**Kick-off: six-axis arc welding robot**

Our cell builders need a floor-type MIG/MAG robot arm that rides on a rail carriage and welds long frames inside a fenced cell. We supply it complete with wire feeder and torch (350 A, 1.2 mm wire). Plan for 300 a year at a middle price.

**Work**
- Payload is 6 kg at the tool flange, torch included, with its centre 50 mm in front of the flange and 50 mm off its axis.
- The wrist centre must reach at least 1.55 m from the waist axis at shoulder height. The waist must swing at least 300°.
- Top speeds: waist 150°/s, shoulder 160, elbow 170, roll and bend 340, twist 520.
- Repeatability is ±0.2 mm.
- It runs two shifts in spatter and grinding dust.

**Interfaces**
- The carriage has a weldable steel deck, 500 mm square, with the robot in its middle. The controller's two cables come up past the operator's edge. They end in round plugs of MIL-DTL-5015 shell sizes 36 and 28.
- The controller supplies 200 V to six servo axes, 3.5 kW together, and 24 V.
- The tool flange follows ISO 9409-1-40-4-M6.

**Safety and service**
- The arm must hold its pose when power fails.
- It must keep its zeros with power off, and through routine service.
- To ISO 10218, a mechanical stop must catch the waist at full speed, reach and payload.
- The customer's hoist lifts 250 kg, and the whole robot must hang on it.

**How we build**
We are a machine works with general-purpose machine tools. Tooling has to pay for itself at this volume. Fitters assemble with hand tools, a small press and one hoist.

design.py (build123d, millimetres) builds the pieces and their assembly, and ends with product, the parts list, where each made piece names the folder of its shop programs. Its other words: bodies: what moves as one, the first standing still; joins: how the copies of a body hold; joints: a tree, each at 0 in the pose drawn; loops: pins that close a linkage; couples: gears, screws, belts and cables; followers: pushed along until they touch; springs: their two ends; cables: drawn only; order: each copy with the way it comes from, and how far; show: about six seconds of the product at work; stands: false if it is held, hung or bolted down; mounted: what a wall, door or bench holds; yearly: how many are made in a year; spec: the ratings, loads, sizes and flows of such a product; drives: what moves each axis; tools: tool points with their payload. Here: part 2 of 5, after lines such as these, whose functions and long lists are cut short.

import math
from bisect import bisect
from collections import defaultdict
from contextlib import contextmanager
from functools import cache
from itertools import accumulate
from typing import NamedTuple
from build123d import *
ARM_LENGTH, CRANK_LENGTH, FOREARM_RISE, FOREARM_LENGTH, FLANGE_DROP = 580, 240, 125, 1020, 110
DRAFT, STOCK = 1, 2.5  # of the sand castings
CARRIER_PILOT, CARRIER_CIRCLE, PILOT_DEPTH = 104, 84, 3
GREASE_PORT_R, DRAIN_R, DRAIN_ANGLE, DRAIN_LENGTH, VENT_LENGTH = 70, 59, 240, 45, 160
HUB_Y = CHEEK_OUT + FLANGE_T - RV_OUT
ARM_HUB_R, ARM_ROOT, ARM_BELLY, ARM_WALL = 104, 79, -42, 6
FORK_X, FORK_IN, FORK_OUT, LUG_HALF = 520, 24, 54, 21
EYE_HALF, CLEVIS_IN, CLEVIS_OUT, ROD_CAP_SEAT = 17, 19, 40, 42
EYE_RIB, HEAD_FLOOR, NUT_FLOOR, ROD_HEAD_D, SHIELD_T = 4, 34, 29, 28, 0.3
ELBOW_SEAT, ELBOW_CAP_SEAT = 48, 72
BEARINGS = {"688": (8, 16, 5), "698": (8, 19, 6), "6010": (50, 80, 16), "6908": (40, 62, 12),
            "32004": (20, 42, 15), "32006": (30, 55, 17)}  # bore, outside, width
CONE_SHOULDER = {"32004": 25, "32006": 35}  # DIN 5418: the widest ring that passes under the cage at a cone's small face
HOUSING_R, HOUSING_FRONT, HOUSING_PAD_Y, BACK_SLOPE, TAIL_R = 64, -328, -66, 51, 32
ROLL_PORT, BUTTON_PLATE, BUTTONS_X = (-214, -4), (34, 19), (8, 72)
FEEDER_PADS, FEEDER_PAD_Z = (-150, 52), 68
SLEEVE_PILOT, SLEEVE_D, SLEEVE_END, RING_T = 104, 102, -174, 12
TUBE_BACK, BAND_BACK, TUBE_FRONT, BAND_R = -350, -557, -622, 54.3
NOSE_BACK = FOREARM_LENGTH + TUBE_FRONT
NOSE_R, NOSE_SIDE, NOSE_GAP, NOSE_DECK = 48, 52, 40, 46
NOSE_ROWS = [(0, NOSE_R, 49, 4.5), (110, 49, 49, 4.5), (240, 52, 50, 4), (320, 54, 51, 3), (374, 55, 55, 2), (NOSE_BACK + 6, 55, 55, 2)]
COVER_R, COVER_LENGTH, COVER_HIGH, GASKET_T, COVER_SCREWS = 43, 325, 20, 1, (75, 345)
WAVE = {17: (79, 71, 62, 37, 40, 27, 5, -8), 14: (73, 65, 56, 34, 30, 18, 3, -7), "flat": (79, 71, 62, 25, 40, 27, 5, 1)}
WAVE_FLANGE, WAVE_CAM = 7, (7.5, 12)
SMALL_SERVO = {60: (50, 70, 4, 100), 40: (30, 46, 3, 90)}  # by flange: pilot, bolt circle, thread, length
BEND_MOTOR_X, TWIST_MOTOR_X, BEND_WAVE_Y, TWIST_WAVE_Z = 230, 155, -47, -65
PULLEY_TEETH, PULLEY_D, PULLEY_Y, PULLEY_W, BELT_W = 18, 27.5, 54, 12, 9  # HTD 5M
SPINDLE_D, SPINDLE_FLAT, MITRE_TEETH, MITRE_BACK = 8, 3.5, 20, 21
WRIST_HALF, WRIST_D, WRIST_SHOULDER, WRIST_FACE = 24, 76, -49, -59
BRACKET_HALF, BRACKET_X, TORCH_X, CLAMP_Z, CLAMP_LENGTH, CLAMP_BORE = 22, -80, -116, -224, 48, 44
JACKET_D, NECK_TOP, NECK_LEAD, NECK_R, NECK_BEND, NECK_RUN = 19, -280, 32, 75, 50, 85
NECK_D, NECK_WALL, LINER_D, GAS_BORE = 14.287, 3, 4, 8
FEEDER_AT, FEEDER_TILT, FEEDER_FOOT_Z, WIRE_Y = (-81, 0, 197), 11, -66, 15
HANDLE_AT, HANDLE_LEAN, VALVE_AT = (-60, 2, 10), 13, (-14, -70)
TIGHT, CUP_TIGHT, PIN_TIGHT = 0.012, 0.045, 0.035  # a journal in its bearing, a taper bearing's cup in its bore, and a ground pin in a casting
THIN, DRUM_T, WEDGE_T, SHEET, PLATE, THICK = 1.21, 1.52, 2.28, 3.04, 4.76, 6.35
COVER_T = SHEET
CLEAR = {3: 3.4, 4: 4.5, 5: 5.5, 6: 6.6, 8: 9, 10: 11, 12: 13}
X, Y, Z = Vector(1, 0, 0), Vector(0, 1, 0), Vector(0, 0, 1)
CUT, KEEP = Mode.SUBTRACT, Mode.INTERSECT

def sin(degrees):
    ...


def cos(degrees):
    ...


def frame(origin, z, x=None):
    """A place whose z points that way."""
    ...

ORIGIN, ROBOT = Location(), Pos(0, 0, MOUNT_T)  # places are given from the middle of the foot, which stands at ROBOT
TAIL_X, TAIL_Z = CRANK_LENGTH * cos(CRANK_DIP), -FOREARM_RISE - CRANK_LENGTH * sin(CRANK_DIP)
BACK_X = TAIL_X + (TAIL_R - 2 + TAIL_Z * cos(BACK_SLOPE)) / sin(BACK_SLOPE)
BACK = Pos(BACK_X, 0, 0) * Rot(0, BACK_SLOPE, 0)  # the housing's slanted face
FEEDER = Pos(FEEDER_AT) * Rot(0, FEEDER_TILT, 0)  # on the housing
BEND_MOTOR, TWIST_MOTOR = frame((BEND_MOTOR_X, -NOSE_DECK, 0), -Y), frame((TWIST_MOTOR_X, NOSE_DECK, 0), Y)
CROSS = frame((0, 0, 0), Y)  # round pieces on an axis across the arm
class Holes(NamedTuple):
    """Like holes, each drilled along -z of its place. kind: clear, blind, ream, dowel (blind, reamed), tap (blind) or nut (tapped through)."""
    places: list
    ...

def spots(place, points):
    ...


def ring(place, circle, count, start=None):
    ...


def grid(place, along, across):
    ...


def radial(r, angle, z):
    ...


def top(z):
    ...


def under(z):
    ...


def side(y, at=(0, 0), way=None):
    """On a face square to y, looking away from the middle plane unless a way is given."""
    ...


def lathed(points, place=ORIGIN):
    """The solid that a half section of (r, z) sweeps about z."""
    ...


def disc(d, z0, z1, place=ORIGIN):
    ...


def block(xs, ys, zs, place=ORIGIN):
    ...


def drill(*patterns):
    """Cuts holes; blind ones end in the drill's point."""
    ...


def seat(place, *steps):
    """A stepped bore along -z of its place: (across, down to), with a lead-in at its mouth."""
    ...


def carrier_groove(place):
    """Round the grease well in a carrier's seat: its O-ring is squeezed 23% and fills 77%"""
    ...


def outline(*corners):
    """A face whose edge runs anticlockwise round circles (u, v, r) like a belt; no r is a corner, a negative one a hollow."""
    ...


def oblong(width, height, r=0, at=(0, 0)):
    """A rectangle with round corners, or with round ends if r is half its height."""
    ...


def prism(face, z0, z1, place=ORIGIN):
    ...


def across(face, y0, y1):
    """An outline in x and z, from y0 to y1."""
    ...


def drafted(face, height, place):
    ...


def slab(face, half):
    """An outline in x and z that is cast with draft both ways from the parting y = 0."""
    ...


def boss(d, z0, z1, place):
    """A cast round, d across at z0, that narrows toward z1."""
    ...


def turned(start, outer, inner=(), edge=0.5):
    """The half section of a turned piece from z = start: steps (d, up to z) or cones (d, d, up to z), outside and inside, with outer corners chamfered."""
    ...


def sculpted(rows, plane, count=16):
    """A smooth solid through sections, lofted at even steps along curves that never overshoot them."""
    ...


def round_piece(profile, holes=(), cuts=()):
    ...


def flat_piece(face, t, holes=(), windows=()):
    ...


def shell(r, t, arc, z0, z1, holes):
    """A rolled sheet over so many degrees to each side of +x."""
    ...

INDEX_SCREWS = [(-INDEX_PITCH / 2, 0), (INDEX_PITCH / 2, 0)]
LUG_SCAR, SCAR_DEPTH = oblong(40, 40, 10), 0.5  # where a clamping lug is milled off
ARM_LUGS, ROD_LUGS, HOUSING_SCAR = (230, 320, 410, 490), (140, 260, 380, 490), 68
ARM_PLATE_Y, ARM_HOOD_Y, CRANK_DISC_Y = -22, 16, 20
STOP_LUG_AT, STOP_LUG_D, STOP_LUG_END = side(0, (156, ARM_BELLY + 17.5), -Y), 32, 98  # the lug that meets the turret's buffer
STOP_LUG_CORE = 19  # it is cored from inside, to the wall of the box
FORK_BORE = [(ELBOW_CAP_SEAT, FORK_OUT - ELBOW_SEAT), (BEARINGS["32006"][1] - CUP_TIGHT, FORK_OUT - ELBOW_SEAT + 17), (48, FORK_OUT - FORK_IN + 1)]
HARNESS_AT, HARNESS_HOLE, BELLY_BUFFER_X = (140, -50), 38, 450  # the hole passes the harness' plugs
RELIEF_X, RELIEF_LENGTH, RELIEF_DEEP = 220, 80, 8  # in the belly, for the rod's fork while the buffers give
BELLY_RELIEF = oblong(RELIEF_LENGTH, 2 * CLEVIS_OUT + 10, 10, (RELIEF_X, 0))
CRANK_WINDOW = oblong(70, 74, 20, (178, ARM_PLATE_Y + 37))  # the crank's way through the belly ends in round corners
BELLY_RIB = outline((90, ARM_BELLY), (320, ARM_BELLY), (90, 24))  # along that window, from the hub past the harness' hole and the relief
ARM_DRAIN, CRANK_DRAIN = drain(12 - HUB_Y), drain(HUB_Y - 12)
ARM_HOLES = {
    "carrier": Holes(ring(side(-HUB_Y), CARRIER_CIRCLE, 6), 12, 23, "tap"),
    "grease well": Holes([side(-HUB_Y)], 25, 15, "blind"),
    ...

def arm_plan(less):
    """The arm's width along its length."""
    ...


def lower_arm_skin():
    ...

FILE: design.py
@cache
def lower_arm_rooms():
    """The hollow of the box, open to the fork and to the crank's sweep"""
    floor = ARM_BELLY + ARM_WALL
    with BuildPart() as room:
        add(slab(outline((40, floor), (FORK_X - 8, floor), (FORK_X - 8, 56), (40, 94)), ARM_ROOT))
        add(arm_plan(ARM_WALL), mode=KEEP)
        add(disc(2 * ARM_HUB_R + 20, -100, 100, CROSS), mode=CUT)
        add([across(oblong(20, 16, 6, (BELLY_BUFFER_X, floor)), -100, 100), across(oblong(50, 16, 6, (74, 92)), -8, 8)], mode=CUT)  # ribs behind the buffers
        add(across(oblong(RELIEF_LENGTH + 2 * ARM_WALL, 2 * RELIEF_DEEP, 6, (RELIEF_X, floor)), -CLEVIS_OUT - 11, CLEVIS_OUT + 11), mode=CUT)
        add(across(BELLY_RIB, ARM_PLATE_Y - ARM_WALL, ARM_PLATE_Y), mode=CUT)
        add(boss(STOP_LUG_CORE, ARM_ROOT - 2 * ARM_WALL, STOP_LUG_END - ARM_WALL, STOP_LUG_AT))
        add(prism(CRANK_WINDOW, floor, 0))
        add(slab(outline((0, 0, 52), (-120, -14), (-90, -112), (196, -112), (191, -31), (165, -30)), ARM_ROOT + 8) & block((-200, 300), (ARM_PLATE_Y, 100), (-200, 200)))
        add(lathed([(DRAIN_R, -48), (ARM_HUB_R - 9, -48), (ARM_HUB_R - 9, ARM_HOOD_Y - 7), (40, ARM_HOOD_Y - 7), (40, ARM_PLATE_Y), (57, ARM_PLATE_Y)], CROSS))
        add(slab(oblong(140, 160, 0, (FORK_X + 70, 5)), FORK_IN))
        add(block((FORK_X - 20, FORK_X + 10), (-FORK_IN, FORK_IN), (floor + 4, 50)))
    return [room.part]


def make_lower_arm():
    with BuildPart() as arm:
        add(lower_arm_skin())
        add(lower_arm_rooms(), mode=CUT)
        add(disc(140, -ARM_ROOT, -HUB_Y - PILOT_DEPTH, CROSS), mode=CUT)
        add(seat(side(-HUB_Y - PILOT_DEPTH), (CARRIER_PILOT, PILOT_DEPTH)), mode=CUT)
        add(carrier_groove(side(-HUB_Y)), mode=CUT)
        for s in (-1, 1):
            add(seat(side(s * FORK_OUT, (ARM_LENGTH, 0)), *FORK_BORE), mode=CUT)
            add(disc(106, 0, 5, side(s * FORK_OUT, (ARM_LENGTH, 0))), mode=CUT)
        add([prism(LUG_SCAR, -60, ARM_BELLY + SCAR_DEPTH, Pos(x, 0)) for x in ARM_LUGS], mode=CUT)
        add(prism(BELLY_RELIEF, -60, ARM_BELLY + RELIEF_DEEP), mode=CUT)
        drill(*ARM_HOLES.values(), *ARM_DRAIN)
    return arm.part


CRANK_FACE = outline((0, 0, 45), (CRANK_LENGTH - 52, -47, -30), (CRANK_LENGTH, 0, 31), (CRANK_LENGTH - 52, 47, -30))
CRANK_STEP, CRANK_GATE = 112, -101
EYE_BORE = [(BEARINGS["32004"][1] - CUP_TIGHT, EYE_HALF - EYE_RIB / 2), (37, EYE_HALF + 1)]  # from each side: the cups stop on a rib
CRANK_HOLES = [Holes(ring(side(HUB_Y), CARRIER_CIRCLE, 6), 12, 23, "tap")]


@cache
def crank_skin():
    face, web = HUB_Y + PILOT_DEPTH + STOCK, CRANK_DISC_Y + 9
    with BuildPart() as skin:
        add(drafted(CRANK_FACE, CRANK_DISC_Y + EYE_HALF + STOCK, side(CRANK_DISC_Y, way=-Y)))
        add(lathed([(0, CRANK_DISC_Y), (102, CRANK_DISC_Y), (100.5, ARM_ROOT), (95.5, ARM_ROOT), (94, web + 3), (91, web), (61, web), (58, web + 3), (57, face),
                    (23, face), (20, web - 6), (0, web - 6)], CROSS))
    return skin.part


def make_crank():
    with BuildPart() as crank:
        add(crank_skin())
        add(block((-60, 300), (-30, -EYE_HALF), (-60, 60)), mode=CUT)
        add(block((CRANK_STEP, 300), (EYE_HALF, 30), (-60, 60)), mode=CUT)
        add(disc(130, HUB_Y + PILOT_DEPTH, ARM_ROOT, CROSS), mode=CUT)
        add(block((-110, CRANK_GATE), (0, CRANK_DISC_Y + 18), (-30, 30)), mode=CUT)
        add(seat(side(HUB_Y + PILOT_DEPTH), (CARRIER_PILOT, PILOT_DEPTH)), mode=CUT)
        add(carrier_groove(side(HUB_Y)), mode=CUT)
        for s in (-1, 1):
            add(seat(side(s * EYE_HALF, (CRANK_LENGTH, 0)), *EYE_BORE), mode=CUT)
        drill(*CRANK_HOLES, *CRANK_DRAIN)
    return crank.part


ROD_HALF, ROD_EDGES, ROD_EYE_R, CLEVIS_END = 15, (-38, 9), 33, 66
CLEVIS_BORES = {-1: [(ROD_CAP_SEAT, CLEVIS_OUT - HEAD_FLOOR)], 1: [(ROD_CAP_SEAT, CLEVIS_OUT - NUT_FLOOR)]}  # by side
HEAD_BORE, ROD_PIN_D = [(ROD_HEAD_D, HEAD_FLOOR - CLEVIS_IN + 3)], BEARINGS["32004"][0]
ROD_JOURNAL = ROD_PIN_D - 0.005  # h5: a push fit in the cones


def far_ear(at=(0, 0)):
    """The pin's seat in a fork's far ear, reamed 0.03 under through the bore of the near one"""
    return Holes([side(CLEVIS_IN - STOCK, at, -Y)], ROD_PIN_D - 0.03, NUT_FLOOR - CLEVIS_IN + STOCK, "ream")


@cache
def link_rod_skin():
    (low, high), wide, eye = ROD_EDGES, CLEVIS_OUT + 2, EYE_HALF + 2
    widths = [(-50, wide), (52, wide), (100, ROD_HALF), (ARM_LENGTH - 72, ROD_HALF), (ARM_LENGTH - 40, eye), (ARM_LENGTH + 50, eye)]
    with BuildPart() as skin:
        add(slab(outline((0, 0, ROD_EYE_R), (50, low + 40, 40), (ARM_LENGTH - 50, low + 40, 40), (ARM_LENGTH, 0, ROD_EYE_R - 2), (ARM_LENGTH - 62, high + 30, -30), (62, high + 30, -30)), wide + 3))
        add(prism(outline(*[(x, -w) for x, w in widths], *widths[::-1]), -60, 60), mode=KEEP)
    return skin.part


@cache
def link_rod_rooms():
    return [slab(oblong(130, 130, 0, (CLEVIS_END - 71, 0)), CLEVIS_IN - 2)]


ROD_GAP = oblong(160, 2 * CLEVIS_IN, 10, (CLEVIS_END - 74, 0))
ROD_RELIEF, ROD_RELIEF_Z = ROD_GAP.moved(Pos(20, 0)), 2  # clears the crank when the elbow runs into its buffer


def make_link_rod():
    with BuildPart() as rod:
        add(link_rod_skin())
        add(prism(ROD_GAP, -60, 60), mode=CUT)
        add(prism(ROD_RELIEF, ROD_RELIEF_Z, 60), mode=CUT)
        add([prism(LUG_SCAR, ROD_EDGES[1] - SCAR_DEPTH, 20, Pos(x, 0)) for x in ROD_LUGS], mode=CUT)
        for s in (-1, 1):
            add(block((-60, 100), (s * CLEVIS_OUT, s * 60), (-60, 60)), mode=CUT)
            add(block((ARM_LENGTH - 100, ARM_LENGTH + 60), (s * EYE_HALF, s * 60), (-60, 60)), mode=CUT)
            add(seat(side(s * CLEVIS_OUT), *CLEVIS_BORES[s]), mode=CUT)
            add(seat(side(s * EYE_HALF, (ARM_LENGTH, 0)), *EYE_BORE), mode=CUT)
        add(seat(side(-HEAD_FLOOR), *HEAD_BORE), mode=CUT)
        drill(far_ear())
    return rod.part


# Pins with a relief behind the locknut's thread. The elbow's pin goes into the warmed lug, and is pressed home cold against a tube on the far cone.
# Its spacers carry the seals' lips, step down under the cages and are ground to give the preload. A rod's pin is pressed into both ears of its fork.
# Its nut draws head, cones, shim and spacer against the far ear alone, so the bearings' widths only move the head along its bore.
# The shim is ground 0.02 under the gap between the cones, and the spacer to bring the rod into line
NUT_HIGH, PRY_GAP = 9, 1.5  # a blade goes under the rim of each cap
ROD_WASHER_T, ROD_NUT_HIGH, PIN_RELIEF = 2, 7.7, (18.4, NUT_FLOOR + 0.5)
CONE_FACE = EYE_RIB / 2 + BEARINGS["32004"][2]
ELBOW_JOURNAL, ELBOW_SEAL = BEARINGS["32006"][0] - 0.005, (38, 48, 4)  # h5: a push fit in the cones; the seal's bore, outside and width
ELBOW_PIN = turned(-ELBOW_SEAT - 6, [(38, -ELBOW_SEAT), (ELBOW_JOURNAL, ELBOW_SEAT - 4), (27.6, ELBOW_SEAT), (30, ELBOW_SEAT + NUT_HIGH)])
ELBOW_THREAD, ROD_THREAD = (30, 1.5, ELBOW_SEAT, ELBOW_SEAT + NUT_HIGH), (ROD_PIN_D, 1, NUT_FLOOR + 3, CLEVIS_OUT + 1)
ROD_PIN = turned(-HEAD_FLOOR, [(ROD_HEAD_D + PIN_TIGHT, -CONE_FACE - SHIELD_T), (ROD_JOURNAL, PIN_RELIEF[1]), (PIN_RELIEF[0], ROD_THREAD[2]), (ROD_PIN_D, ROD_THREAD[3])])
ELBOW_PIN_HOLES = [Holes(ring(under(-ELBOW_SEAT - 6), 20, 2), 4, 4, "blind")]  # for a pin spanner
ELBOW_SPACER = turned(LUG_HALF, [(ELBOW_SEAL[0], FORK_IN + ELBOW_SEAL[2]), (CONE_SHOULDER["32006"], ELBOW_SEAT - 17)], [(30.1, ELBOW_SEAT - 17)], 0.3)
CONE_SHIM = turned(0, [(CONE_SHOULDER["32004"], EYE_RIB)], [(ROD_PIN_D + 0.1, EYE_RIB)], 0.3)
ROD_SPACER = turned(CONE_FACE + SHIELD_T, [(ROD_HEAD_D, CLEVIS_IN)], [(ROD_PIN_D + 0.1, CLEVIS_IN)], 0.3)
ELBOW_CAP = turned(FORK_OUT - 5, [(ELBOW_CAP_SEAT + 0.09, FORK_OUT), (90, FORK_OUT + PRY_GAP), (98, FORK_OUT + 3), (98, 92, FORK_OUT + 5)], [(ELBOW_CAP_SEAT - 8, FORK_OUT + 3.5), (0, FORK_OUT + 5)])
ROD_CAP = turned(CLEVIS_OUT - 5, [(ROD_CAP_SEAT + 0.08, CLEVIS_OUT), (46, CLEVIS_OUT + PRY_GAP), (52, CLEVIS_OUT + 3), (52, 49, CLEVIS_OUT + 4)], [(37, CLEVIS_OUT + 2), (0, CLEVIS_OUT + 4)])


def make_elbow_pin():
    return round_piece(ELBOW_PIN, ELBOW_PIN_HOLES)


def make_rod_pin():
    return round_piece(ROD_PIN)


def make_elbow_spacer():
    return round_piece(ELBOW_SPACER)


def make_cone_shim():
    return round_piece(CONE_SHIM)


def make_rod_spacer():
    return round_piece(ROD_SPACER)


def make_elbow_cap():
    return round_piece(ELBOW_CAP)


def make_rod_cap():
    return round_piece(ROD_CAP)


# ================================================================ Elbow housing
ALONG = frame((0, 0, 0), X)
TAIL, ELBOW_AT = (TAIL_X, TAIL_Z), (0, -FOREARM_RISE)
TAIL_ROOT, TAIL_GAP_DEEP = 110, 100  # along and under the slanted face
TAIL_WALL = 6  # between the tail's gap and its hollow
TAIL_GAP = oblong(100, 2 * CLEVIS_IN, 10, (TAIL_ROOT + 50, 0))
ROLL_PORT_R, ROLL_PORT_SCREWS, ROLL_PORT_D = 33, [(-27, 0), (27, 0)], 42
BUTTON_SIZE, BUTTON_SCREWS, BUTTON_WINDOW = (152, 60), [(-68, 0), (68, 0)], oblong(112, 36, 18, (BUTTON_PLATE[0] + 2, BUTTON_PLATE[1]))
BACK_SCREWS, BACK_WINDOW = (84, 68), oblong(84, 66, 26)
LUG_BORE = [(ELBOW_JOURNAL - PIN_TIGHT, 2 * LUG_HALF + 2)]  # bored tight on the pin, which is one size throughout to pass the cones
HOUSING_HOLES = {
    "sleeve": Holes(ring(ALONG * under(HOUSING_FRONT), 116, 8), 5, 12, "tap"),
    "tail": far_ear(TAIL),
    "rating": Holes([ALONG * radial(HOUSING_R + 1.5, 207, -292)], 5, 9, "nut"),
    "covers": Holes(spots(side(HOUSING_PAD_Y, ROLL_PORT), ROLL_PORT_SCREWS) + spots(side(HOUSING_PAD_Y, BUTTON_PLATE), BUTTON_SCREWS), 4, 12, "nut"),
    "feeder": Holes(spots(top(FEEDER_PAD_Z), [(x, y) for x in FEEDER_PADS for y in (-36, 36)]), 6, 13, "tap"),
    "back": Holes(grid(BACK, *BACK_SCREWS), 4, 9, "nut"),
}


def back_edge(z, out):
    """The point at that height of a line that runs so far outside the slanted face."""
    return BACK_X + (out - z * cos(BACK_SLOPE)) / sin(BACK_SLOPE), z


@cache
def elbow_housing_skin():
    raw = 30 + STOCK
    with BuildPart() as skin:
        add(disc(2 * HOUSING_R, HOUSING_FRONT - 10, 240, ALONG))
        add(disc(2 * HOUSING_R + 3, HOUSING_FRONT + 4, -269, ALONG) & block((-340, 0), (-70, 0), (-38, 38)))  # pad for the rating plate
        add(slab(outline((HOUSING_FRONT - 3.5, -80), back_edge(-80, 2.5), back_edge(80, 2.5), (HOUSING_FRONT - 3.5, 80)), 70), mode=KEEP)
        add(slab(outline((4, -42), (*TAIL, TAIL_R), back_edge(-42, 2)), CLEVIS_OUT + 2))
        add(slab(outline((-82, -54), (*ELBOW_AT, 42), (54, -115, -10), (125, -105), (125, -54)), LUG_HALF + 1))
        add([slab(oblong(24, 40, 3, (x, FEEDER_PAD_Z + STOCK - 20)), 46) for x in FEEDER_PADS])
        add(slab(oblong(45, 20, 3, (-300, 60)), 20))
        add(boss(2 * ROLL_PORT_R + 3, 0, raw, side(HOUSING_PAD_Y + 30, ROLL_PORT)))
        add(drafted(oblong(BUTTON_SIZE[0] + 2, BUTTON_SIZE[1] + 2, BUTTON_SIZE[1] / 2 + 1), raw, side(HOUSING_PAD_Y + 30, BUTTON_PLATE)))
    return skin.part


@cache
def elbow_housing_rooms():
    """The motor room, the hollow of the tail and the harness' way round the elbow pin"""
    bore, inside = SLEEVE_PILOT / 2 - STOCK, HOUSING_R - 6
    with BuildPart() as room:
        add(lathed([(0, HOUSING_FRONT - 60), (bore, HOUSING_FRONT - 60), (bore, HOUSING_FRONT + 20), (inside, HOUSING_FRONT + 32), (inside, 240), (0, 240)], ALONG))
        add(across(outline((10, -34), (112, -92), (230, -92), (230, -34)), -34, 34))
        add(slab(outline((HOUSING_FRONT - 50, -120), back_edge(-120, -8), back_edge(80, -8), (HOUSING_FRONT - 50, 80)), 70), mode=KEEP)
        add(block((TAIL_ROOT - TAIL_WALL, 220), (-CLEVIS_OUT, CLEVIS_OUT), (-TAIL_GAP_DEEP, 0), BACK), mode=CUT)
        add(slab(outline(back_edge(-30, -12), back_edge(0, 36), back_edge(44, 36), back_edge(14, -12)), 22))
        add(slab(outline((-100, -170), (-30, -170), (-30, -45), (-72, -45), (-72, -70), (-100, -70)), 13))
    return [room.part, slab(oblong(110, 160, 0, (TAIL_ROOT + 61, -45)), CLEVIS_IN - STOCK).moved(BACK)]


def make_elbow_housing():
    with BuildPart() as housing:
        add(elbow_housing_skin())
        add(elbow_housing_rooms(), mode=CUT)
        add(disc(200, HOUSING_FRONT - 20, HOUSING_FRONT, ALONG), mode=CUT)
        add(seat(ALONG * under(HOUSING_FRONT), (SLEEVE_PILOT, 26)), mode=CUT)
        add([block((-120, 220), (-80, 80), (0, 10), BACK), prism(BACK_WINDOW, -11, 1, BACK)], mode=CUT)
        add(block((-260, 130), (-80, HOUSING_PAD_Y), (-60, 60)), mode=CUT)
        add([disc(ROLL_PORT_D, -18, 1, side(HOUSING_PAD_Y, ROLL_PORT)), across(BUTTON_WINDOW, -70, HOUSING_PAD_Y + 24)], mode=CUT)
        add(block((-180, 90), (-60, 60), (FEEDER_PAD_Z, 80)), mode=CUT)
        add(prism(TAIL_GAP, -TAIL_GAP_DEEP, 10, BACK), mode=CUT)
        add(block((HOUSING_FRONT, HOUSING_FRONT + HOUSING_SCAR), (-20, 20), (-80, SCAR_DEPTH - HOUSING_R)), mode=CUT)
        for s in (-1, 1):
            add(disc(50, 0, 3, side(s * LUG_HALF, ELBOW_AT)), mode=CUT)
            add([disc(56, 0, 4, side(s * CLEVIS_OUT, TAIL)), seat(side(s * CLEVIS_OUT, TAIL), *CLEVIS_BORES[s])], mode=CUT)
        add(seat(side(-LUG_HALF, ELBOW_AT), *LUG_BORE), mode=CUT)
        add(seat(side(-HEAD_FLOOR, TAIL), *HEAD_BORE), mode=CUT)
        drill(*HOUSING_HOLES.values())
    return housing.part


def make_roll_port_cover():
    return flat_piece(Face(Wire.make_circle(ROLL_PORT_R)), COVER_T, [Holes(spots(top(COVER_T), ROLL_PORT_SCREWS), CLEAR[4], COVER_T)])


def make_button_plate():
    buttons = Holes(spots(top(COVER_T), [(x - BUTTON_PLATE[0], 0) for x in BUTTONS_X]), 22.3, COVER_T)  # IEC 60947-5-1, 22 mm
    return flat_piece(oblong(*BUTTON_SIZE, BUTTON_SIZE[1] / 2), COVER_T, [Holes(spots(top(COVER_T), BUTTON_SCREWS), CLEAR[4], COVER_T), buttons])


GLANDS, PLUG_BLOCK_X, PLUG_BLOCK_SCREWS = [(16, -14), (16, 14)], -16, [(0, -14), (0, 14)]


def make_back_cover():
    return flat_piece(oblong(108, 90, 22), COVER_T, [Holes(grid(top(COVER_T), *BACK_SCREWS), CLEAR[4], COVER_T), Holes(spots(top(COVER_T), GLANDS), 18, COVER_T),
                                                     Holes(spots(Pos(PLUG_BLOCK_X, 0, COVER_T), PLUG_BLOCK_SCREWS), CLEAR[3], COVER_T)])


# ================================================================ Roll cartridge and forearm tube
ROLL_BEARINGS, ROLL_BEARING_W, ROLL_NUT_HIGH = (-330, -270), BEARINGS["6010"][2], 14
ROLL_FLANGE_D, ROLL_FLANGE_FACE, ROLL_NECK_D, RING_CIRCLE = 100, TUBE_BACK - 8, 46, 93
ROLL_NUT_Z, SLEEVE_FRONT = ROLL_BEARINGS[1] + ROLL_BEARING_W, TUBE_BACK + 1
ROLL_WAVE_Z = SLEEVE_END + RING_T + WAVE_FLANGE
ROLL_SHAFT_END = ROLL_WAVE_Z - WAVE[17][3]
ROLL_SLEEVE = turned(SLEEVE_FRONT, [(2 * HOUSING_R, HOUSING_FRONT), (SLEEVE_PILOT - 0.12, HOUSING_FRONT + 22), (SLEEVE_D, SLEEVE_END)],
                     [(ROLL_FLANGE_D + 1, HOUSING_FRONT - 11), (80, ROLL_BEARINGS[0] + ROLL_BEARING_W), (74, ROLL_BEARINGS[1]), (80, ROLL_NUT_Z), (84, SLEEVE_END)])
ROLL_SLEEVE_HOLES = [Holes(ring(under(SLEEVE_FRONT), 116, 8), CLEAR[5], HOUSING_FRONT - SLEEVE_FRONT, sink=(9.5, 15.5)), Holes(ring(top(SLEEVE_END), RING_CIRCLE, 6), 4, 10, "tap")]
# The wrist's flat cable ends in a socket in the sleeve's window. On its flat this stays within r 50.7, so the cartridge goes into the 104 bore with no cable outside it.
# The plug follows through the round port, whose cover keeps it in; its two leads run straight back over the flats of sleeve and ring
LEAD_Z, LEAD_FLAT, LEAD_SLOT, LEAD_FLAT_FRONT = ROLL_PORT[0] - 5, 47.5, (36, 12), 30
LEAD_WINDOW, LEAD_WAY = frame((0, 0, LEAD_Z), -X, Z), block((-60, -LEAD_FLAT), (-30, 30), (LEAD_Z - LEAD_FLAT_FRONT, SLEEVE_END + RING_T))
LEAD_EARS, LEAD_EAR_T, LEAD_SOCKET_R, LEAD_PLUG, LEAD_PLUG_AT = [(-23, 0), (23, 0)], 1.5, 38, (28, 17), (2, 0)
GRUB_ANGLE = 45  # a hole in the sleeve lets a key reach the locknut's grub screw
SLEEVE_SIDE_HOLES = [Holes(spots(LEAD_WINDOW * top(LEAD_FLAT), LEAD_EARS), 3, 5.5, "nut"), Holes([radial(SLEEVE_D / 2, GRUB_ANGLE, ROLL_NUT_Z + ROLL_NUT_HIGH / 2)], 8, 10)]
ROLL_THREAD = (50, 1.5, ROLL_NUT_Z, ROLL_NUT_Z + ROLL_NUT_HIGH)
ROLL_FILLET = 0.8  # at the front bearing's shoulder, inside the ring's corner
ROLL_SHAFT = turned(ROLL_FLANGE_FACE, [(ROLL_FLANGE_D - 0.12, TUBE_BACK + 10), (70, TUBE_BACK + 11), (60, ROLL_BEARINGS[0]), (50 + TIGHT, ROLL_BEARINGS[0] + ROLL_BEARING_W),
                                       (50 + TIGHT, 49.995, ROLL_BEARINGS[0] + ROLL_BEARING_W + 2), (49.995, ROLL_NUT_Z - 3), (47.6, ROLL_NUT_Z), (50, ROLL_THREAD[3]), (ROLL_NECK_D, ROLL_SHAFT_END + 2)],
                    [(46, ROLL_BEARINGS[0] - 14), (46, 38, ROLL_BEARINGS[0] - 2), (38, ROLL_SHAFT_END - 8), (0, ROLL_SHAFT_END), (WAVE[17][4], ROLL_SHAFT_END + 2)])
ROLL_SHAFT_HOLES = [Holes(ring(under(ROLL_FLANGE_FACE), 60, 8), 6, 14, "tap"), Holes(ring(top(ROLL_SHAFT_END), WAVE[17][5], 6), CLEAR[5], 8), Holes([top(ROLL_SHAFT_END)], 12, 8)]
# The nut closes both inner rings on the spacer, which is ground to the sleeve's shoulder less the preload. The ring is faced to suit, so the reducer takes no end load.
ROLL_SPACER = turned(ROLL_BEARINGS[0] + ROLL_BEARING_W, [(56, ROLL_BEARINGS[1])], [(50.1, ROLL_BEARINGS[1])])
ROLL_RING = turned(SLEEVE_END - 3, [(83.96, SLEEVE_END), (SLEEVE_D, SLEEVE_END + RING_T)], [(WAVE[17][2], SLEEVE_END + RING_T)])
ROLL_RING_HOLES = [Holes(ring(top(SLEEVE_END + RING_T), RING_CIRCLE, 6), CLEAR[4], RING_T), Holes(ring(top(SLEEVE_END + RING_T), WAVE[17][1], 8), 3, 8, "tap")]
ROLL_PLATE_T = 12
ROLL_PLATE = turned(-2, [(86, ROLL_PLATE_T)], [(WAVE[17][0], 0), (SMALL_SERVO[60][0], ROLL_PLATE_T)])
ROLL_PLATE_HOLES = [Holes(ring(top(ROLL_PLATE_T), WAVE[17][1], 8), CLEAR[3], ROLL_PLATE_T, sink=(6, 8.5)), Holes(ring(top(ROLL_PLATE_T), SMALL_SERVO[60][1], 4), 4, ROLL_PLATE_T, "nut")]


def lead_slot(more=0):
    return oblong(LEAD_SLOT[0] + 2 * more, LEAD_SLOT[1] + 2 * more, LEAD_SLOT[1] / 2 + more)


def make_roll_sleeve():
    return round_piece(ROLL_SLEEVE, ROLL_SLEEVE_HOLES + SLEEVE_SIDE_HOLES, [LEAD_WAY, prism(lead_slot(), 25, 60, LEAD_WINDOW)])


def make_roll_shaft():
    with BuildPart() as shaft:
        add(round_piece(ROLL_SHAFT, ROLL_SHAFT_HOLES, [prism(lead_slot(), 10, 30, LEAD_WINDOW)]))
        shoulder = shaft.edges().filter_by_position(Axis.Z, ROLL_BEARINGS[0] - 0.1, ROLL_BEARINGS[0] + 0.1)
        fillet(shoulder.filter_by(GeomType.CIRCLE).sort_by(SortBy.RADIUS)[0], ROLL_FILLET)
    return shaft.part


def make_roll_spacer():
    return round_piece(ROLL_SPACER)


def make_roll_reducer_ring():
    return round_piece(ROLL_RING, ROLL_RING_HOLES, [LEAD_WAY])


def make_roll_motor_plate():
    return round_piece(ROLL_PLATE, ROLL_PLATE_HOLES)


# A cone with an inner flange behind; in front a waist under the band, where the nose is bolted on. Those screws lean, so that a straight driver passes the cone.
TUBE_WAIST, TUBE_BORE, TUBE_FLANGE, NOSE_PILOT, NOSE_CIRCLE, NOSE_LEAN, NOSE_GRIP = 84, 73, 16, 80, 90, 15, 12.5
TUBE_SEAT = ROLL_FLANGE_FACE - TUBE_FLANGE
NOSE_SCREWS = [Rot(0, 0, 22.5 + 45 * k) * Pos(NOSE_CIRCLE / 2, 0) * Rot(0, NOSE_LEAN, 0) for k in range(8)]


def head_seat(r):
    """The place of the cone that the heads of the nose's screws bear on."""
    return round(TUBE_FRONT + (NOSE_GRIP - (r - NOSE_CIRCLE / 2) * sin(NOSE_LEAN)) / cos(NOSE_LEAN), 2)


TUBE_OUTSIDE = [(NOSE_PILOT - 0.04, TUBE_FRONT), (2 * BAND_R, head_seat(BAND_R)), (2 * BAND_R, TUBE_WAIST, head_seat(TUBE_WAIST / 2)), (TUBE_WAIST, BAND_BACK - 11),
                (2 * BAND_R, BAND_BACK), (111, 126, TUBE_BACK)]
TUBE_INSIDE = [(TUBE_BORE, BAND_BACK - 4), (TUBE_BORE, 101, BAND_BACK + 14), (101, 116, TUBE_SEAT - 2), (74, TUBE_SEAT), (46, ROLL_FLANGE_FACE), (ROLL_FLANGE_D, TUBE_BACK)]
FOREARM_TUBE = turned(TUBE_FRONT - 3, TUBE_OUTSIDE, TUBE_INSIDE, 0.3)
BAND_SCREWS = [(a, z) for a in (-80, 80) for z in (TUBE_FRONT + 6, BAND_BACK - 6)]
TUBE_INDEX = radial(62.65, 180, TUBE_BACK - 10) * Rot(2, 0, 0) * Rot(0, 0, 180)
TUBE_HOLES = [Holes(ring(top(ROLL_FLANGE_FACE), 60, 8), CLEAR[6], TUBE_FLANGE), Holes([top(TUBE_FRONT) * at * under(0) for at in NOSE_SCREWS], CLEAR[5], NOSE_GRIP),
              Holes([radial(BAND_R, a + half, z) for half in (90, 270) for a, z in BAND_SCREWS], 3, 6, "tap"), Holes(spots(TUBE_INDEX, INDEX_SCREWS), 3, 6, "tap")]
BAND = (BAND_R, THIN, 89.5, TUBE_FRONT + 0.3, BAND_BACK - 0.3, Holes([radial(BAND_R + THIN, a, z) for a, z in BAND_SCREWS], CLEAR[3], THIN))


def make_forearm_tube():
    return round_piece(FOREARM_TUBE, TUBE_HOLES)


def make_band_cover():
    return shell(*BAND)


# ================================================================ Nose and wrist
LENGTHWISE = Plane((0, 0, 0), x_dir=X, z_dir=Y)
TIP_SCREW, TIP_EAR, NOSE_SEAM, ZERO_PIN_R = -43.5, 4.5, NOSE_ROWS[-2][0], 37
RIM_SCREWS, RIM_BOSS = [(232, -38), (232, 38)], 11
SMALL_SCREWS = [(TIP_SCREW, 0), *RIM_SCREWS]


def cover_face(more):
    """The seat of a side cover, so much larger all round."""
    return outline((0, 0, COVER_R + more), (COVER_LENGTH, 0, COVER_R + more), (0, 0, COVER_R + more), (TIP_SCREW + 4, 0, TIP_EAR + 4 + more))


NOSE_RECESS = oblong(174, 70, 10, (199, 0))  # for the motor plates
NOSE_WINDOWS = [oblong(48, 46, 7, (TWIST_MOTOR_X, 0)), oblong(68, 66, 7, (BEND_MOTOR_X, 0)), oblong(36, 50, 7, (310, 0))]
BEND_SLOTS, TWIST_SLOTS = (86, 52), (64, 48)
WRIST_BLOCK, WRIST_BLOCK_EARS = side(NOSE_DECK, (275, 0)) * Rot(0, 0, 90), [(-27, 0), (27, 0)]
BEND_BORE = [(WAVE["flat"][0] + 0.5, NOSE_SIDE + BEND_WAVE_Y + WAVE_FLANGE), (WAVE["flat"][2], 25)]
TRUNNION_BORE = [(BEARINGS["6908"][1], 19)]
NOSE_HOLES = {
    "tube": Holes([ALONG * top(NOSE_BACK) * at for at in NOSE_SCREWS], 5, 11, "tap"),
    "collar": Holes([side(-NOSE_ROWS[-1][2], (NOSE_SEAM + 10, 0))], 4, 11, "tap"),
    # With the bend at zero, a 4 pin goes through this hole into the wrist body; a set screw closes it
    "zero": Holes([side(NOSE_SIDE, (0, ZERO_PIN_R))], 4, 18, "ream"),
    "zero plug": Holes([side(NOSE_SIDE, (0, ZERO_PIN_R))], 5, 8, "tap"),
    "reducer": Holes(ring(side(BEND_WAVE_Y + WAVE_FLANGE), WAVE["flat"][1], 8), 3, 8.5, "tap"),
    "block": Holes(spots(WRIST_BLOCK, WRIST_BLOCK_EARS), 3, 8.5, "nut"),
    "plates": Holes(grid(BEND_MOTOR, *BEND_SLOTS) + grid(TWIST_MOTOR, *TWIST_SLOTS), 4, 8.5, "nut"),
    "covers": Holes([side(s * NOSE_SIDE, (x, 0)) for s in (-1, 1) for x in COVER_SCREWS], 5, 8, "tap"),
    "tips": Holes([side(s * NOSE_SIDE, at) for s in (-1, 1) for at in SMALL_SCREWS], 3, 8, "tap"),
}


@cache
def nose_skin():
    tip = [(-NOSE_R * cos(a), NOSE_R * sin(a), *NOSE_ROWS[0][2:]) for a in (10, 20, 30, 45, 60, 75)]
    with BuildPart() as skin:
        add(sculpted([(x, -high, high, half, n) for x, high, half, n in tip + NOSE_ROWS], LENGTHWISE, 36))
        add(slab(oblong(600, 200, 0, (NOSE_BACK + 3 - 300, 0)), 70), mode=KEEP)
        add(slab(cover_face(1.5), NOSE_SIDE + 2))
        add(lathed([(54, NOSE_SEAM), (58, NOSE_SEAM - 3), (58, NOSE_SEAM + 3)], ALONG), mode=CUT)  # seam of the collar
    return skin.part


@cache
def nose_rooms():
    """The fork for the wrist, and the motor room"""
    fork = slab(oblong(180, 150, 0, (18, 0)), NOSE_GAP) - [disc(2 * COVER_R - 2, y, y * 2, CROSS) for y in (-28, 34)]
    with BuildPart() as room:
        add(prism(oblong(76, 84, 14), 115, 334, ALONG))
        add(lathed([(0, 330), (37, 330), (37, NOSE_BACK + 50), (0, NOSE_BACK + 60)], ALONG))
        add(slab(oblong(36, 34, 6, (TWIST_MOTOR_X, 0)), NOSE_SIDE + 20))
    return [fork, room.part]


def make_nose():
    with BuildPart() as nose:
        add(nose_skin())
        add(nose_rooms(), mode=CUT)
        add([disc(200, NOSE_BACK, NOSE_BACK + 20, ALONG), seat(ALONG * top(NOSE_BACK), (NOSE_PILOT, 4))], mode=CUT)
        for s in (-1, 1):
            add(across(cover_face(3), *sorted((s * NOSE_SIDE, s * 70))), mode=CUT)
            add(across(NOSE_RECESS, *sorted((s * NOSE_DECK, s * 70))), mode=CUT)
        add([across(window, -70, 70) for window in NOSE_WINDOWS], mode=CUT)
        add([seat(side(-NOSE_SIDE), *BEND_BORE), seat(side(NOSE_SIDE), *TRUNNION_BORE)], mode=CUT)
        drill(*NOSE_HOLES.values())
    return nose.part


# Side cover sections: height, half width, place of the back end's centre
COVER_ROWS = [(-2, COVER_R + 0.2, COVER_LENGTH), (5, COVER_R - 0.8, COVER_LENGTH - 1), (13, 36, COVER_LENGTH - 3), (COVER_HIGH, 23, COVER_LENGTH - 6)]

COVER_HOLLOW = [(-3, COVER_R - 3.5, COVER_LENGTH - 1), (4, COVER_R - 4.5, COVER_LENGTH - 2), (10.5, 33.5, COVER_LENGTH - 4), (COVER_HIGH - 3.2, 21.5, COVER_LENGTH - 7)]
COVER_SEAT, TIP_SEAT = 6, 4
COVER_HOLES = [Holes(spots(top(COVER_HIGH), [(x, 0) for x in COVER_SCREWS]), CLEAR[5], COVER_HIGH, sink=(10, COVER_HIGH - COVER_SEAT)),
               Holes(spots(top(COVER_HIGH), SMALL_SCREWS), CLEAR[3], COVER_HIGH, sink=(6, COVER_HIGH - TIP_SEAT))]


def crown(rows):
    return Solid.make_loft([outline((0, 0, r), (x, 0, r)).outer_wire().moved(top(z)) for z, r, x in rows])


def side_cover_skin():
    return crown(COVER_ROWS) + boss(2 * TIP_EAR + 0.5, COVER_ROWS[0][0], TIP_SEAT + 3, Pos(TIP_SCREW, 0))


def side_cover_room():
    return crown(COVER_HOLLOW) - [boss(17, COVER_HIGH, -4, Pos(x, 0)) for x in COVER_SCREWS] - [boss(RIM_BOSS, COVER_HIGH, -4, Pos(at)) for at in RIM_SCREWS]


def make_side_cover():
    with BuildPart() as cover:
        add(side_cover_skin())
        add(side_cover_room(), mode=CUT)
        split(bisect_by=Plane.XY)
        drill(*COVER_HOLES)
    return cover.part


def make_side_gasket():
    front, back = COVER_SCREWS
    windows = [outline((0, 0, 38), (front - 18, -30, 8), (front - 18, 30, 8)), oblong(back - front - 20, 66, 8, ((front + back) / 2, 0))]
    free = 1.5 * GASKET_T  # closed-cell foam, squeezed by a third: the cover stops on a washer in each large hole
    holes = [Holes(spots(top(free), [(x, 0) for x in COVER_SCREWS]), 10, free), Holes(spots(top(free), SMALL_SCREWS), CLEAR[3], free)]
    return flat_piece(cover_face(0), free, holes, windows)


def motor_plate_holes(size):
    return [Holes(ring(top(PLATE), SMALL_SERVO[size][1], 4), SMALL_SERVO[size][2], PLATE, "nut")]


def motor_plate(size, slots):
    """Its slots let the motor slide to tension the belt"""
    windows = [oblong(8, CLEAR[4], CLEAR[4] / 2).moved(at) for at in grid(ORIGIN, *slots)] + [Face(Wire.make_circle(SMALL_SERVO[size][0] / 2 + 0.15))]
    return flat_piece(oblong(slots[0] + 16, slots[1] + 14, 8), PLATE, motor_plate_holes(size), windows)


def make_bend_motor_plate():
    return motor_plate(60, BEND_SLOTS)


def make_twist_motor_plate():
    return motor_plate(40, TWIST_SLOTS)


PULLEY_RIM = 1.3
PULLEY = turned(0, [(31, PULLEY_RIM), (PULLEY_D, PULLEY_W)], [(SPINDLE_D + 0.03, PULLEY_W)], 0.3)
PULLEY_GROOVE, PULLEY_ROOT = 3.175, PULLEY_D / 2 - 2.2
PULLEY_HOLES = [Holes([radial(PULLEY_D / 2, 0, 6)], 3, 10.2, "nut")]


def make_pulley():  # HTD 5M, 18 teeth
    groove = oblong(8, PULLEY_GROOVE, PULLEY_GROOVE / 2, (PULLEY_ROOT + 4, 0))
    return round_piece(PULLEY, PULLEY_HOLES, [[prism(groove, PULLEY_RIM, PULLEY_W, Rot(0, 0, k * 360 / PULLEY_TEETH)) for k in range(PULLEY_TEETH)]])


# Spindles of the wrist: their ends, and the flats for set screws and wave generators
SPINDLE_SEAT = SPINDLE_D + 0.002  # js5
BEND_SPINDLE = ((-19, 18), [(-19, -8), (2, 8.35)])
CROSS_SPINDLE = ((9, PULLEY_Y + PULLEY_W), [(9, 19), (PULLEY_Y + 1, PULLEY_Y + PULLEY_W)])
TWIST_SPINDLE = ((TWIST_WAVE_Z + 9, 13), [(TWIST_WAVE_Z + 9, TWIST_WAVE_Z + 19), (-6, 0.35)])


def spindle_profile(ends):
    return turned(ends[0], [(SPINDLE_SEAT, ends[1])], edge=0.3)


def spindle(ends, flats):
    return round_piece(spindle_profile(ends), cuts=[block((SPINDLE_FLAT, 6), (-5, 5), flat) for flat in flats])


def make_bend_spindle():
    return spindle(*BEND_SPINDLE)


def make_cross_spindle():
    return spindle(*CROSS_SPINDLE)


def make_twist_spindle():
    return spindle(*TWIST_SPINDLE)


BEND_LID = turned(-6.5, [(26, -5), (WAVE["flat"][0] + 0.4, 0), (26, 1)], [(16, -5), (19, 1)], 0.3)
BEND_LID_HOLES = [Holes(ring(under(-5), WAVE["flat"][1], 8), CLEAR[3], 5, sink=(6, 3))]
TRUNNION_PILOT, TRUNNION_CIRCLE, TRUNNION_SEAT, TRUNNION_END = 39, 50, 36, 53
TRUNNION = turned(MITRE_BACK, [(TRUNNION_PILOT - 0.03, WRIST_HALF), (58, WRIST_HALF + 5), (43.5, TRUNNION_SEAT), (40 + TIGHT, TRUNNION_SEAT + 12), (24, TRUNNION_END)],
                  [(16, MITRE_BACK + 5), (13, TRUNNION_END - 5), (16, TRUNNION_END)], 0.3)
TRUNNION_HOLES = [Holes(ring(under(WRIST_HALF), TRUNNION_CIRCLE, 6), CLEAR[3], 5)]
CARRIER_NOSE, CARRIER_TOP, CARRIER_LOW = 24, TWIST_WAVE_Z + MITRE_BACK, WAVE[14][7] - 5
TWIST_CARRIER = turned(CARRIER_TOP, [(CARRIER_NOSE - 0.03, TWIST_WAVE_Z - WRIST_FACE), (WRIST_D, 2)],
                       [(16, CARRIER_TOP + 5), (13, CARRIER_LOW), (16, CARRIER_LOW + 5), (18, 0), (WAVE[14][0], 2)], 0.3)
TWIST_CARRIER_HOLES = [Holes(ring(top(0), WAVE[14][1], 8), CLEAR[3], 6)]
CAP_END = WAVE[14][3] - 1
WRIST_CAP = turned(2.5, [(WRIST_D, CAP_END - 3), (WRIST_D, 73, CAP_END)], [(WAVE[14][0] + 0.4, WAVE_FLANGE), (WAVE[14][2] + 0.2, CAP_END)], 0.3)
WRIST_CAP_HOLES = [Holes(ring(top(CAP_END), WAVE[14][1], 8), CLEAR[3], CAP_END - WAVE_FLANGE, sink=(6, 9))]
# With the twist at zero, a 1/8 inch key lies in the slots of both cap and flange
ZERO_KEY, ZERO_KEY_R = 3.175, 23
ZERO_SLOT = oblong(20, ZERO_KEY, ZERO_KEY / 2, (ZERO_KEY_R + 10, 0)).moved(Rot(0, 0, -90))
# ISO 9409-1-40-4-M6: rim 50 h8, recess 25 H7, four M6 and a 6 dowel on 40
FLANGE_FACE = FLANGE_DROP + TWIST_WAVE_Z
TOOL_FLANGE = turned(WAVE[14][3] - 2, [(49.98, FLANGE_FACE)], [(WAVE[14][4], WAVE[14][3]), (8, FLANGE_FACE - 7), (25, FLANGE_FACE)], 0.3)
TOOL_FLANGE_HOLES = [Holes(ring(top(FLANGE_FACE), 40, 4), 6, 13, "nut"), Holes(ring(top(FLANGE_FACE), 40, 1, 0), 6, 6, "dowel"),
                     Holes(ring(top(FLANGE_FACE - 7), WAVE[14][5], 6), CLEAR[3], 4)]


def make_bend_input_lid():
    return round_piece(BEND_LID, BEND_LID_HOLES)


def make_trunnion():
    return round_piece(TRUNNION, TRUNNION_HOLES)


def make_twist_carrier():
    return round_piece(TWIST_CARRIER, TWIST_CARRIER_HOLES)


def make_wrist_cap():
    return round_piece(WRIST_CAP, WRIST_CAP_HOLES, [prism(ZERO_SLOT, CAP_END - 2, CAP_END)])


def make_tool_flange():
    return round_piece(TOOL_FLANGE, TOOL_FLANGE_HOLES, [prism(ZERO_SLOT, CAP_END - 1, CAP_END + 3)])


WRIST_R, WRIST_FLOOR = 45, -17
WRIST_HUB = outline((0, 0, WRIST_R), (-26, WRIST_SHOULDER - 3), (26, WRIST_SHOULDER - 3))
WRIST_HOLES = {
    "output": Holes(ring(side(2 - WRIST_HALF), WAVE["flat"][5], 6), CLEAR[5], 5),
    "trunnion": Holes(ring(side(WRIST_HALF), TRUNNION_CIRCLE, 6), 3, 8, "tap"),
    "reducer": Holes(ring(under(WRIST_FACE), WAVE[14][1], 8), 3, 6, "tap"),
    "carrier": Holes([under(WRIST_FACE)], CARRIER_NOSE, 46, "ream"),
    "grease": Holes([top(WRIST_R)], 6, 26, "nut"),
    "zero": Holes([side(WRIST_HALF + 2, (-ZERO_PIN_R, 0))], 4, 8, "dowel"),
}


@cache
def wrist_body_skin():
    with BuildPart() as skin:
        add(disc(WRIST_D, WRIST_FACE - 5, WRIST_SHOULDER + 2))
        add(slab(oblong(100, 13, 0, (0, WRIST_SHOULDER - 6.5)), 45), mode=KEEP)
        add(slab(WRIST_HUB, WRIST_HALF + 2))
    return skin.part


def make_wrist_body():
    with BuildPart() as wrist:
        add(wrist_body_skin())
        add(disc(100, WRIST_FACE - 10, WRIST_FACE), mode=CUT)
        add([disc(66, 0, 3, side(s * WRIST_HALF)) for s in (-1, 1)], mode=CUT)
        add([seat(side(-WRIST_HALF), (WAVE["flat"][4], 2)), seat(side(WRIST_HALF), (TRUNNION_PILOT, WRIST_HALF - WRIST_FLOOR))], mode=CUT)
        drill(*WRIST_HOLES.values())
    return wrist.part


# ================================================================ Torch
BRACKET_HEAD, BRACKET_LEG = -FLANGE_DROP - 16, BRACKET_X + 20
BRACKET_FACE = outline((28, -FLANGE_DROP - 4, 4), (-28, -FLANGE_DROP - 6, 6), (-54, -122, 8), (BRACKET_X + 10, -146, 10), (BRACKET_X + 3, CLAMP_Z - 3, 3), (BRACKET_LEG - 5, CLAMP_Z - 1, 5),
                       (BRACKET_LEG + 20, -160, -20), (-30, BRACKET_HEAD - 14, -14), (28, BRACKET_HEAD + 4, 4))
CLAMP_SCREWS = (CLAMP_Z + 10, CLAMP_Z + CLAMP_LENGTH - 10)
CLAMP_DOWELS, CENTRING_DEEP = [(y, CLAMP_LENGTH / 2) for y in (-13, 13)], 3.5
BRACKET_HOLES = [Holes(ring(under(BRACKET_HEAD), 40, 4), CLEAR[6], 16, sink=(11, 7)), Holes(ring(top(-FLANGE_DROP), 40, 1, 0), 6, 7, "dowel"),
                 Holes([frame((BRACKET_LEG, 0, z), X) for z in CLAMP_SCREWS], CLEAR[6], 20, sink=(11, 8)),
                 Holes([frame((BRACKET_X, y, CLAMP_Z + z), -X) for y, z in CLAMP_DOWELS], 6, 6, "dowel")]
CENTRING_RING = turned(-CENTRING_DEEP, [(24.99, CENTRING_DEEP)], [(18, CENTRING_DEEP)])
CLAMP_EAR, CLAMP_SLIT = -40, 2
CLAMP_FACE = outline((BRACKET_X - TORCH_X - 3, -BRACKET_HALF + 3, 3), (BRACKET_X - TORCH_X - 3, BRACKET_HALF - 3, 3), (0, 0, 27), (CLAMP_EAR + 3, 9, 3), (CLAMP_EAR + 3, -9, 3), (0, 0, 27))
# One dowel locates the clamp; the other only clocks it, in a slot that lies along the line between them
DOWEL_HOLE_AT, DOWEL_SLOT_AT = (frame((BRACKET_X - TORCH_X, y, z), X) for y, z in CLAMP_DOWELS)
DOWEL_SLOT, DOWEL_DEEP = oblong(8, 6.04, 3.02), 7
CLAMP_HOLES = [Holes([frame((BRACKET_X - TORCH_X, 0, z - CLAMP_Z), X) for z in CLAMP_SCREWS], 6, BRACKET_X - TORCH_X - CLAMP_BORE / 2, "nut"),
               Holes([side(-21, (-30, z - CLAMP_Z)) for z in CLAMP_SCREWS], CLEAR[5], 19.6, sink=(9.5, 12)),
               Holes([side(17, (-30, z - CLAMP_Z)) for z in CLAMP_SCREWS], 5, 16, "nut"),
               Holes([DOWEL_HOLE_AT], 6, DOWEL_DEEP, "dowel")]
SENSOR_D, SENSOR_TOP, SENSOR_END = 38, -150, -258
SLEEVE_COLLAR = 4
TORCH_SLEEVE = turned(-SLEEVE_COLLAR, [(52, 0), (CLAMP_BORE - 0.02, CLAMP_LENGTH)], [(SENSOR_D, CLAMP_LENGTH)])
# The neck's holder plugs into the sensor's stub; a pin clocks it, and a union nut draws it home
STUB_D, STUB_PITCH, STUB_END, SPIGOT_D, KEY_PIN_AT, HOLDER_END = 24, 1.5, SENSOR_END - 12, 12, (-8.5, 0), -34
TORCH_HOLDER = turned(HOLDER_END, [(18, -8), (22, 0), (SPIGOT_D - 0.02, 11)], [(NECK_D + 0.1, NECK_TOP - STUB_END), (GAS_BORE, 11)])
TORCH_HOLDER_HOLES = [Holes([Pos(KEY_PIN_AT)], 3, 5.5, "dowel")]
UNION_LOW, UNION_THREAD, UNION_FLATS, UNION_FLAT_END = -12, (11, -3), 27, -2
UNION_NUT = turned(UNION_LOW, [(29, UNION_THREAD[0])], [(18.3, -8), (STUB_D - STUB_PITCH, UNION_THREAD[1]), (STUB_D, UNION_THREAD[0])])
TIP_COLLAR, TIP_SEAT_Z, TIP_TAPPED, TIP_BORE = 3, 48, 10, 7.2
HOLDER_THREAD, NOZZLE_THREAD = (12, 1, TIP_COLLAR + 2, 20), (18, 1, TIP_COLLAR + 2, 20)  # size, pitch, from, to
TIP_HOLDER = turned(-10, [(17.5, TIP_COLLAR), (10.6, HOLDER_THREAD[2]), (12, HOLDER_THREAD[3]), (10.5, TIP_SEAT_Z - 6), (10.5, 9, TIP_SEAT_Z)],
                    [(NECK_D + 0.1, 0), (TIP_BORE, 27), (TIP_BORE, 5, 27.4), (5, TIP_SEAT_Z - TIP_TAPPED), (6, TIP_SEAT_Z)], 0.3)
TIP_HOLDER_HOLES = [Holes([radial(5.25, a, 24) for a in (0, 90)], 2, 10.5)]  # gas ports
NOZZLE = turned(NOZZLE_THREAD[2], [(22, 45), (22, 16, 70)], [(18, 22), (17, 50), (13, 70)], 0)


def make_torch_bracket():
    with BuildPart() as bracket:
        with BuildSketch(Plane.XZ):
            add(BRACKET_FACE)
        extrude(amount=BRACKET_HALF, both=True)
        add(seat(top(-FLANGE_DROP), (25, CENTRING_DEEP)), mode=CUT)
        drill(*BRACKET_HOLES)
    return bracket.part


def make_centring_ring():
    return round_piece(CENTRING_RING)


def make_torch_clamp():
    with BuildPart() as clamp:
        with BuildSketch():
            add(CLAMP_FACE)
            Circle(CLAMP_BORE / 2, mode=CUT)
            add(oblong(40, CLAMP_SLIT, 0, (-30, 0)), mode=CUT)
        extrude(amount=CLAMP_LENGTH)
        add(prism(DOWEL_SLOT, -DOWEL_DEEP, 0, DOWEL_SLOT_AT), mode=CUT)
        drill(*CLAMP_HOLES)
    return clamp.part


def make_torch_sleeve():
    """Insulates the torch from the wrist; it is slit, so that the clamp closes it."""
    return round_piece(TORCH_SLEEVE, cuts=[block((-30, 0), (-CLAMP_SLIT / 2, CLAMP_SLIT / 2), (-SLEEVE_COLLAR, CLAMP_LENGTH))])


def make_torch_holder():
    return round_piece(TORCH_HOLDER, TORCH_HOLDER_HOLES)


def make_union_nut():
    return round_piece(UNION_NUT, cuts=[block((s * UNION_FLATS / 2, s * 20), (-10, 10), (UNION_LOW, UNION_FLAT_END)) for s in (-1, 1)])


def swan_neck(outside, bore, before=0, after=0):
    """A tube along the neck's centre line, so much longer at each end."""
    with BuildPart() as neck:
        with BuildLine(Plane.XZ):
            Line((0, before), (0, -NECK_LEAD))
            bow = CenterArc((NECK_R, -NECK_LEAD), NECK_R, 180, NECK_BEND)
            PolarLine(bow @ 1, NECK_RUN + after, NECK_BEND - 90)
        with BuildSketch(Plane.XY.offset(before)):
            Circle(outside / 2)
            Circle(bore / 2, mode=CUT)
        sweep()
    return neck.part


def make_torch_neck():
    return swan_neck(NECK_D, NECK_D - 2 * NECK_WALL)


def make_tip_holder():
    return round_piece(TIP_HOLDER, TIP_HOLDER_HOLES)


def make_gas_nozzle():
    return round_piece(NOZZLE)


# ================================================================ Wire feeder
WEDGE_HALF, WEDGE_ENDS, WEDGE_LOW = 50, (-30, 130), 82
WEDGE_PLACE = FEEDER * under(FEEDER_FOOT_Z)
FOOT_TOP = FEEDER_FOOT_Z + THICK
INSULATORS = [(-115, -38), (5, -38), (-115, 38), (-70, 38)]
FEEDER_SCREWS = {"motor": [(35, -18), (85, -18)], "guide": [(-12, 10), (42, 10)], "valve": [(VALVE_AT[0] + u, VALVE_AT[1]) for u in (-16, 16)]}
WEDGE_HOLES = [Holes([Pos(x, y) * under(WEDGE_LOW) for x, y in INSULATORS], 6.4, WEDGE_T),
               Holes([FEEDER * frame((WEDGE_ENDS[0] - 2 * WEDGE_T, 0, -94), -X)], CLEAR[6], WEDGE_T)]
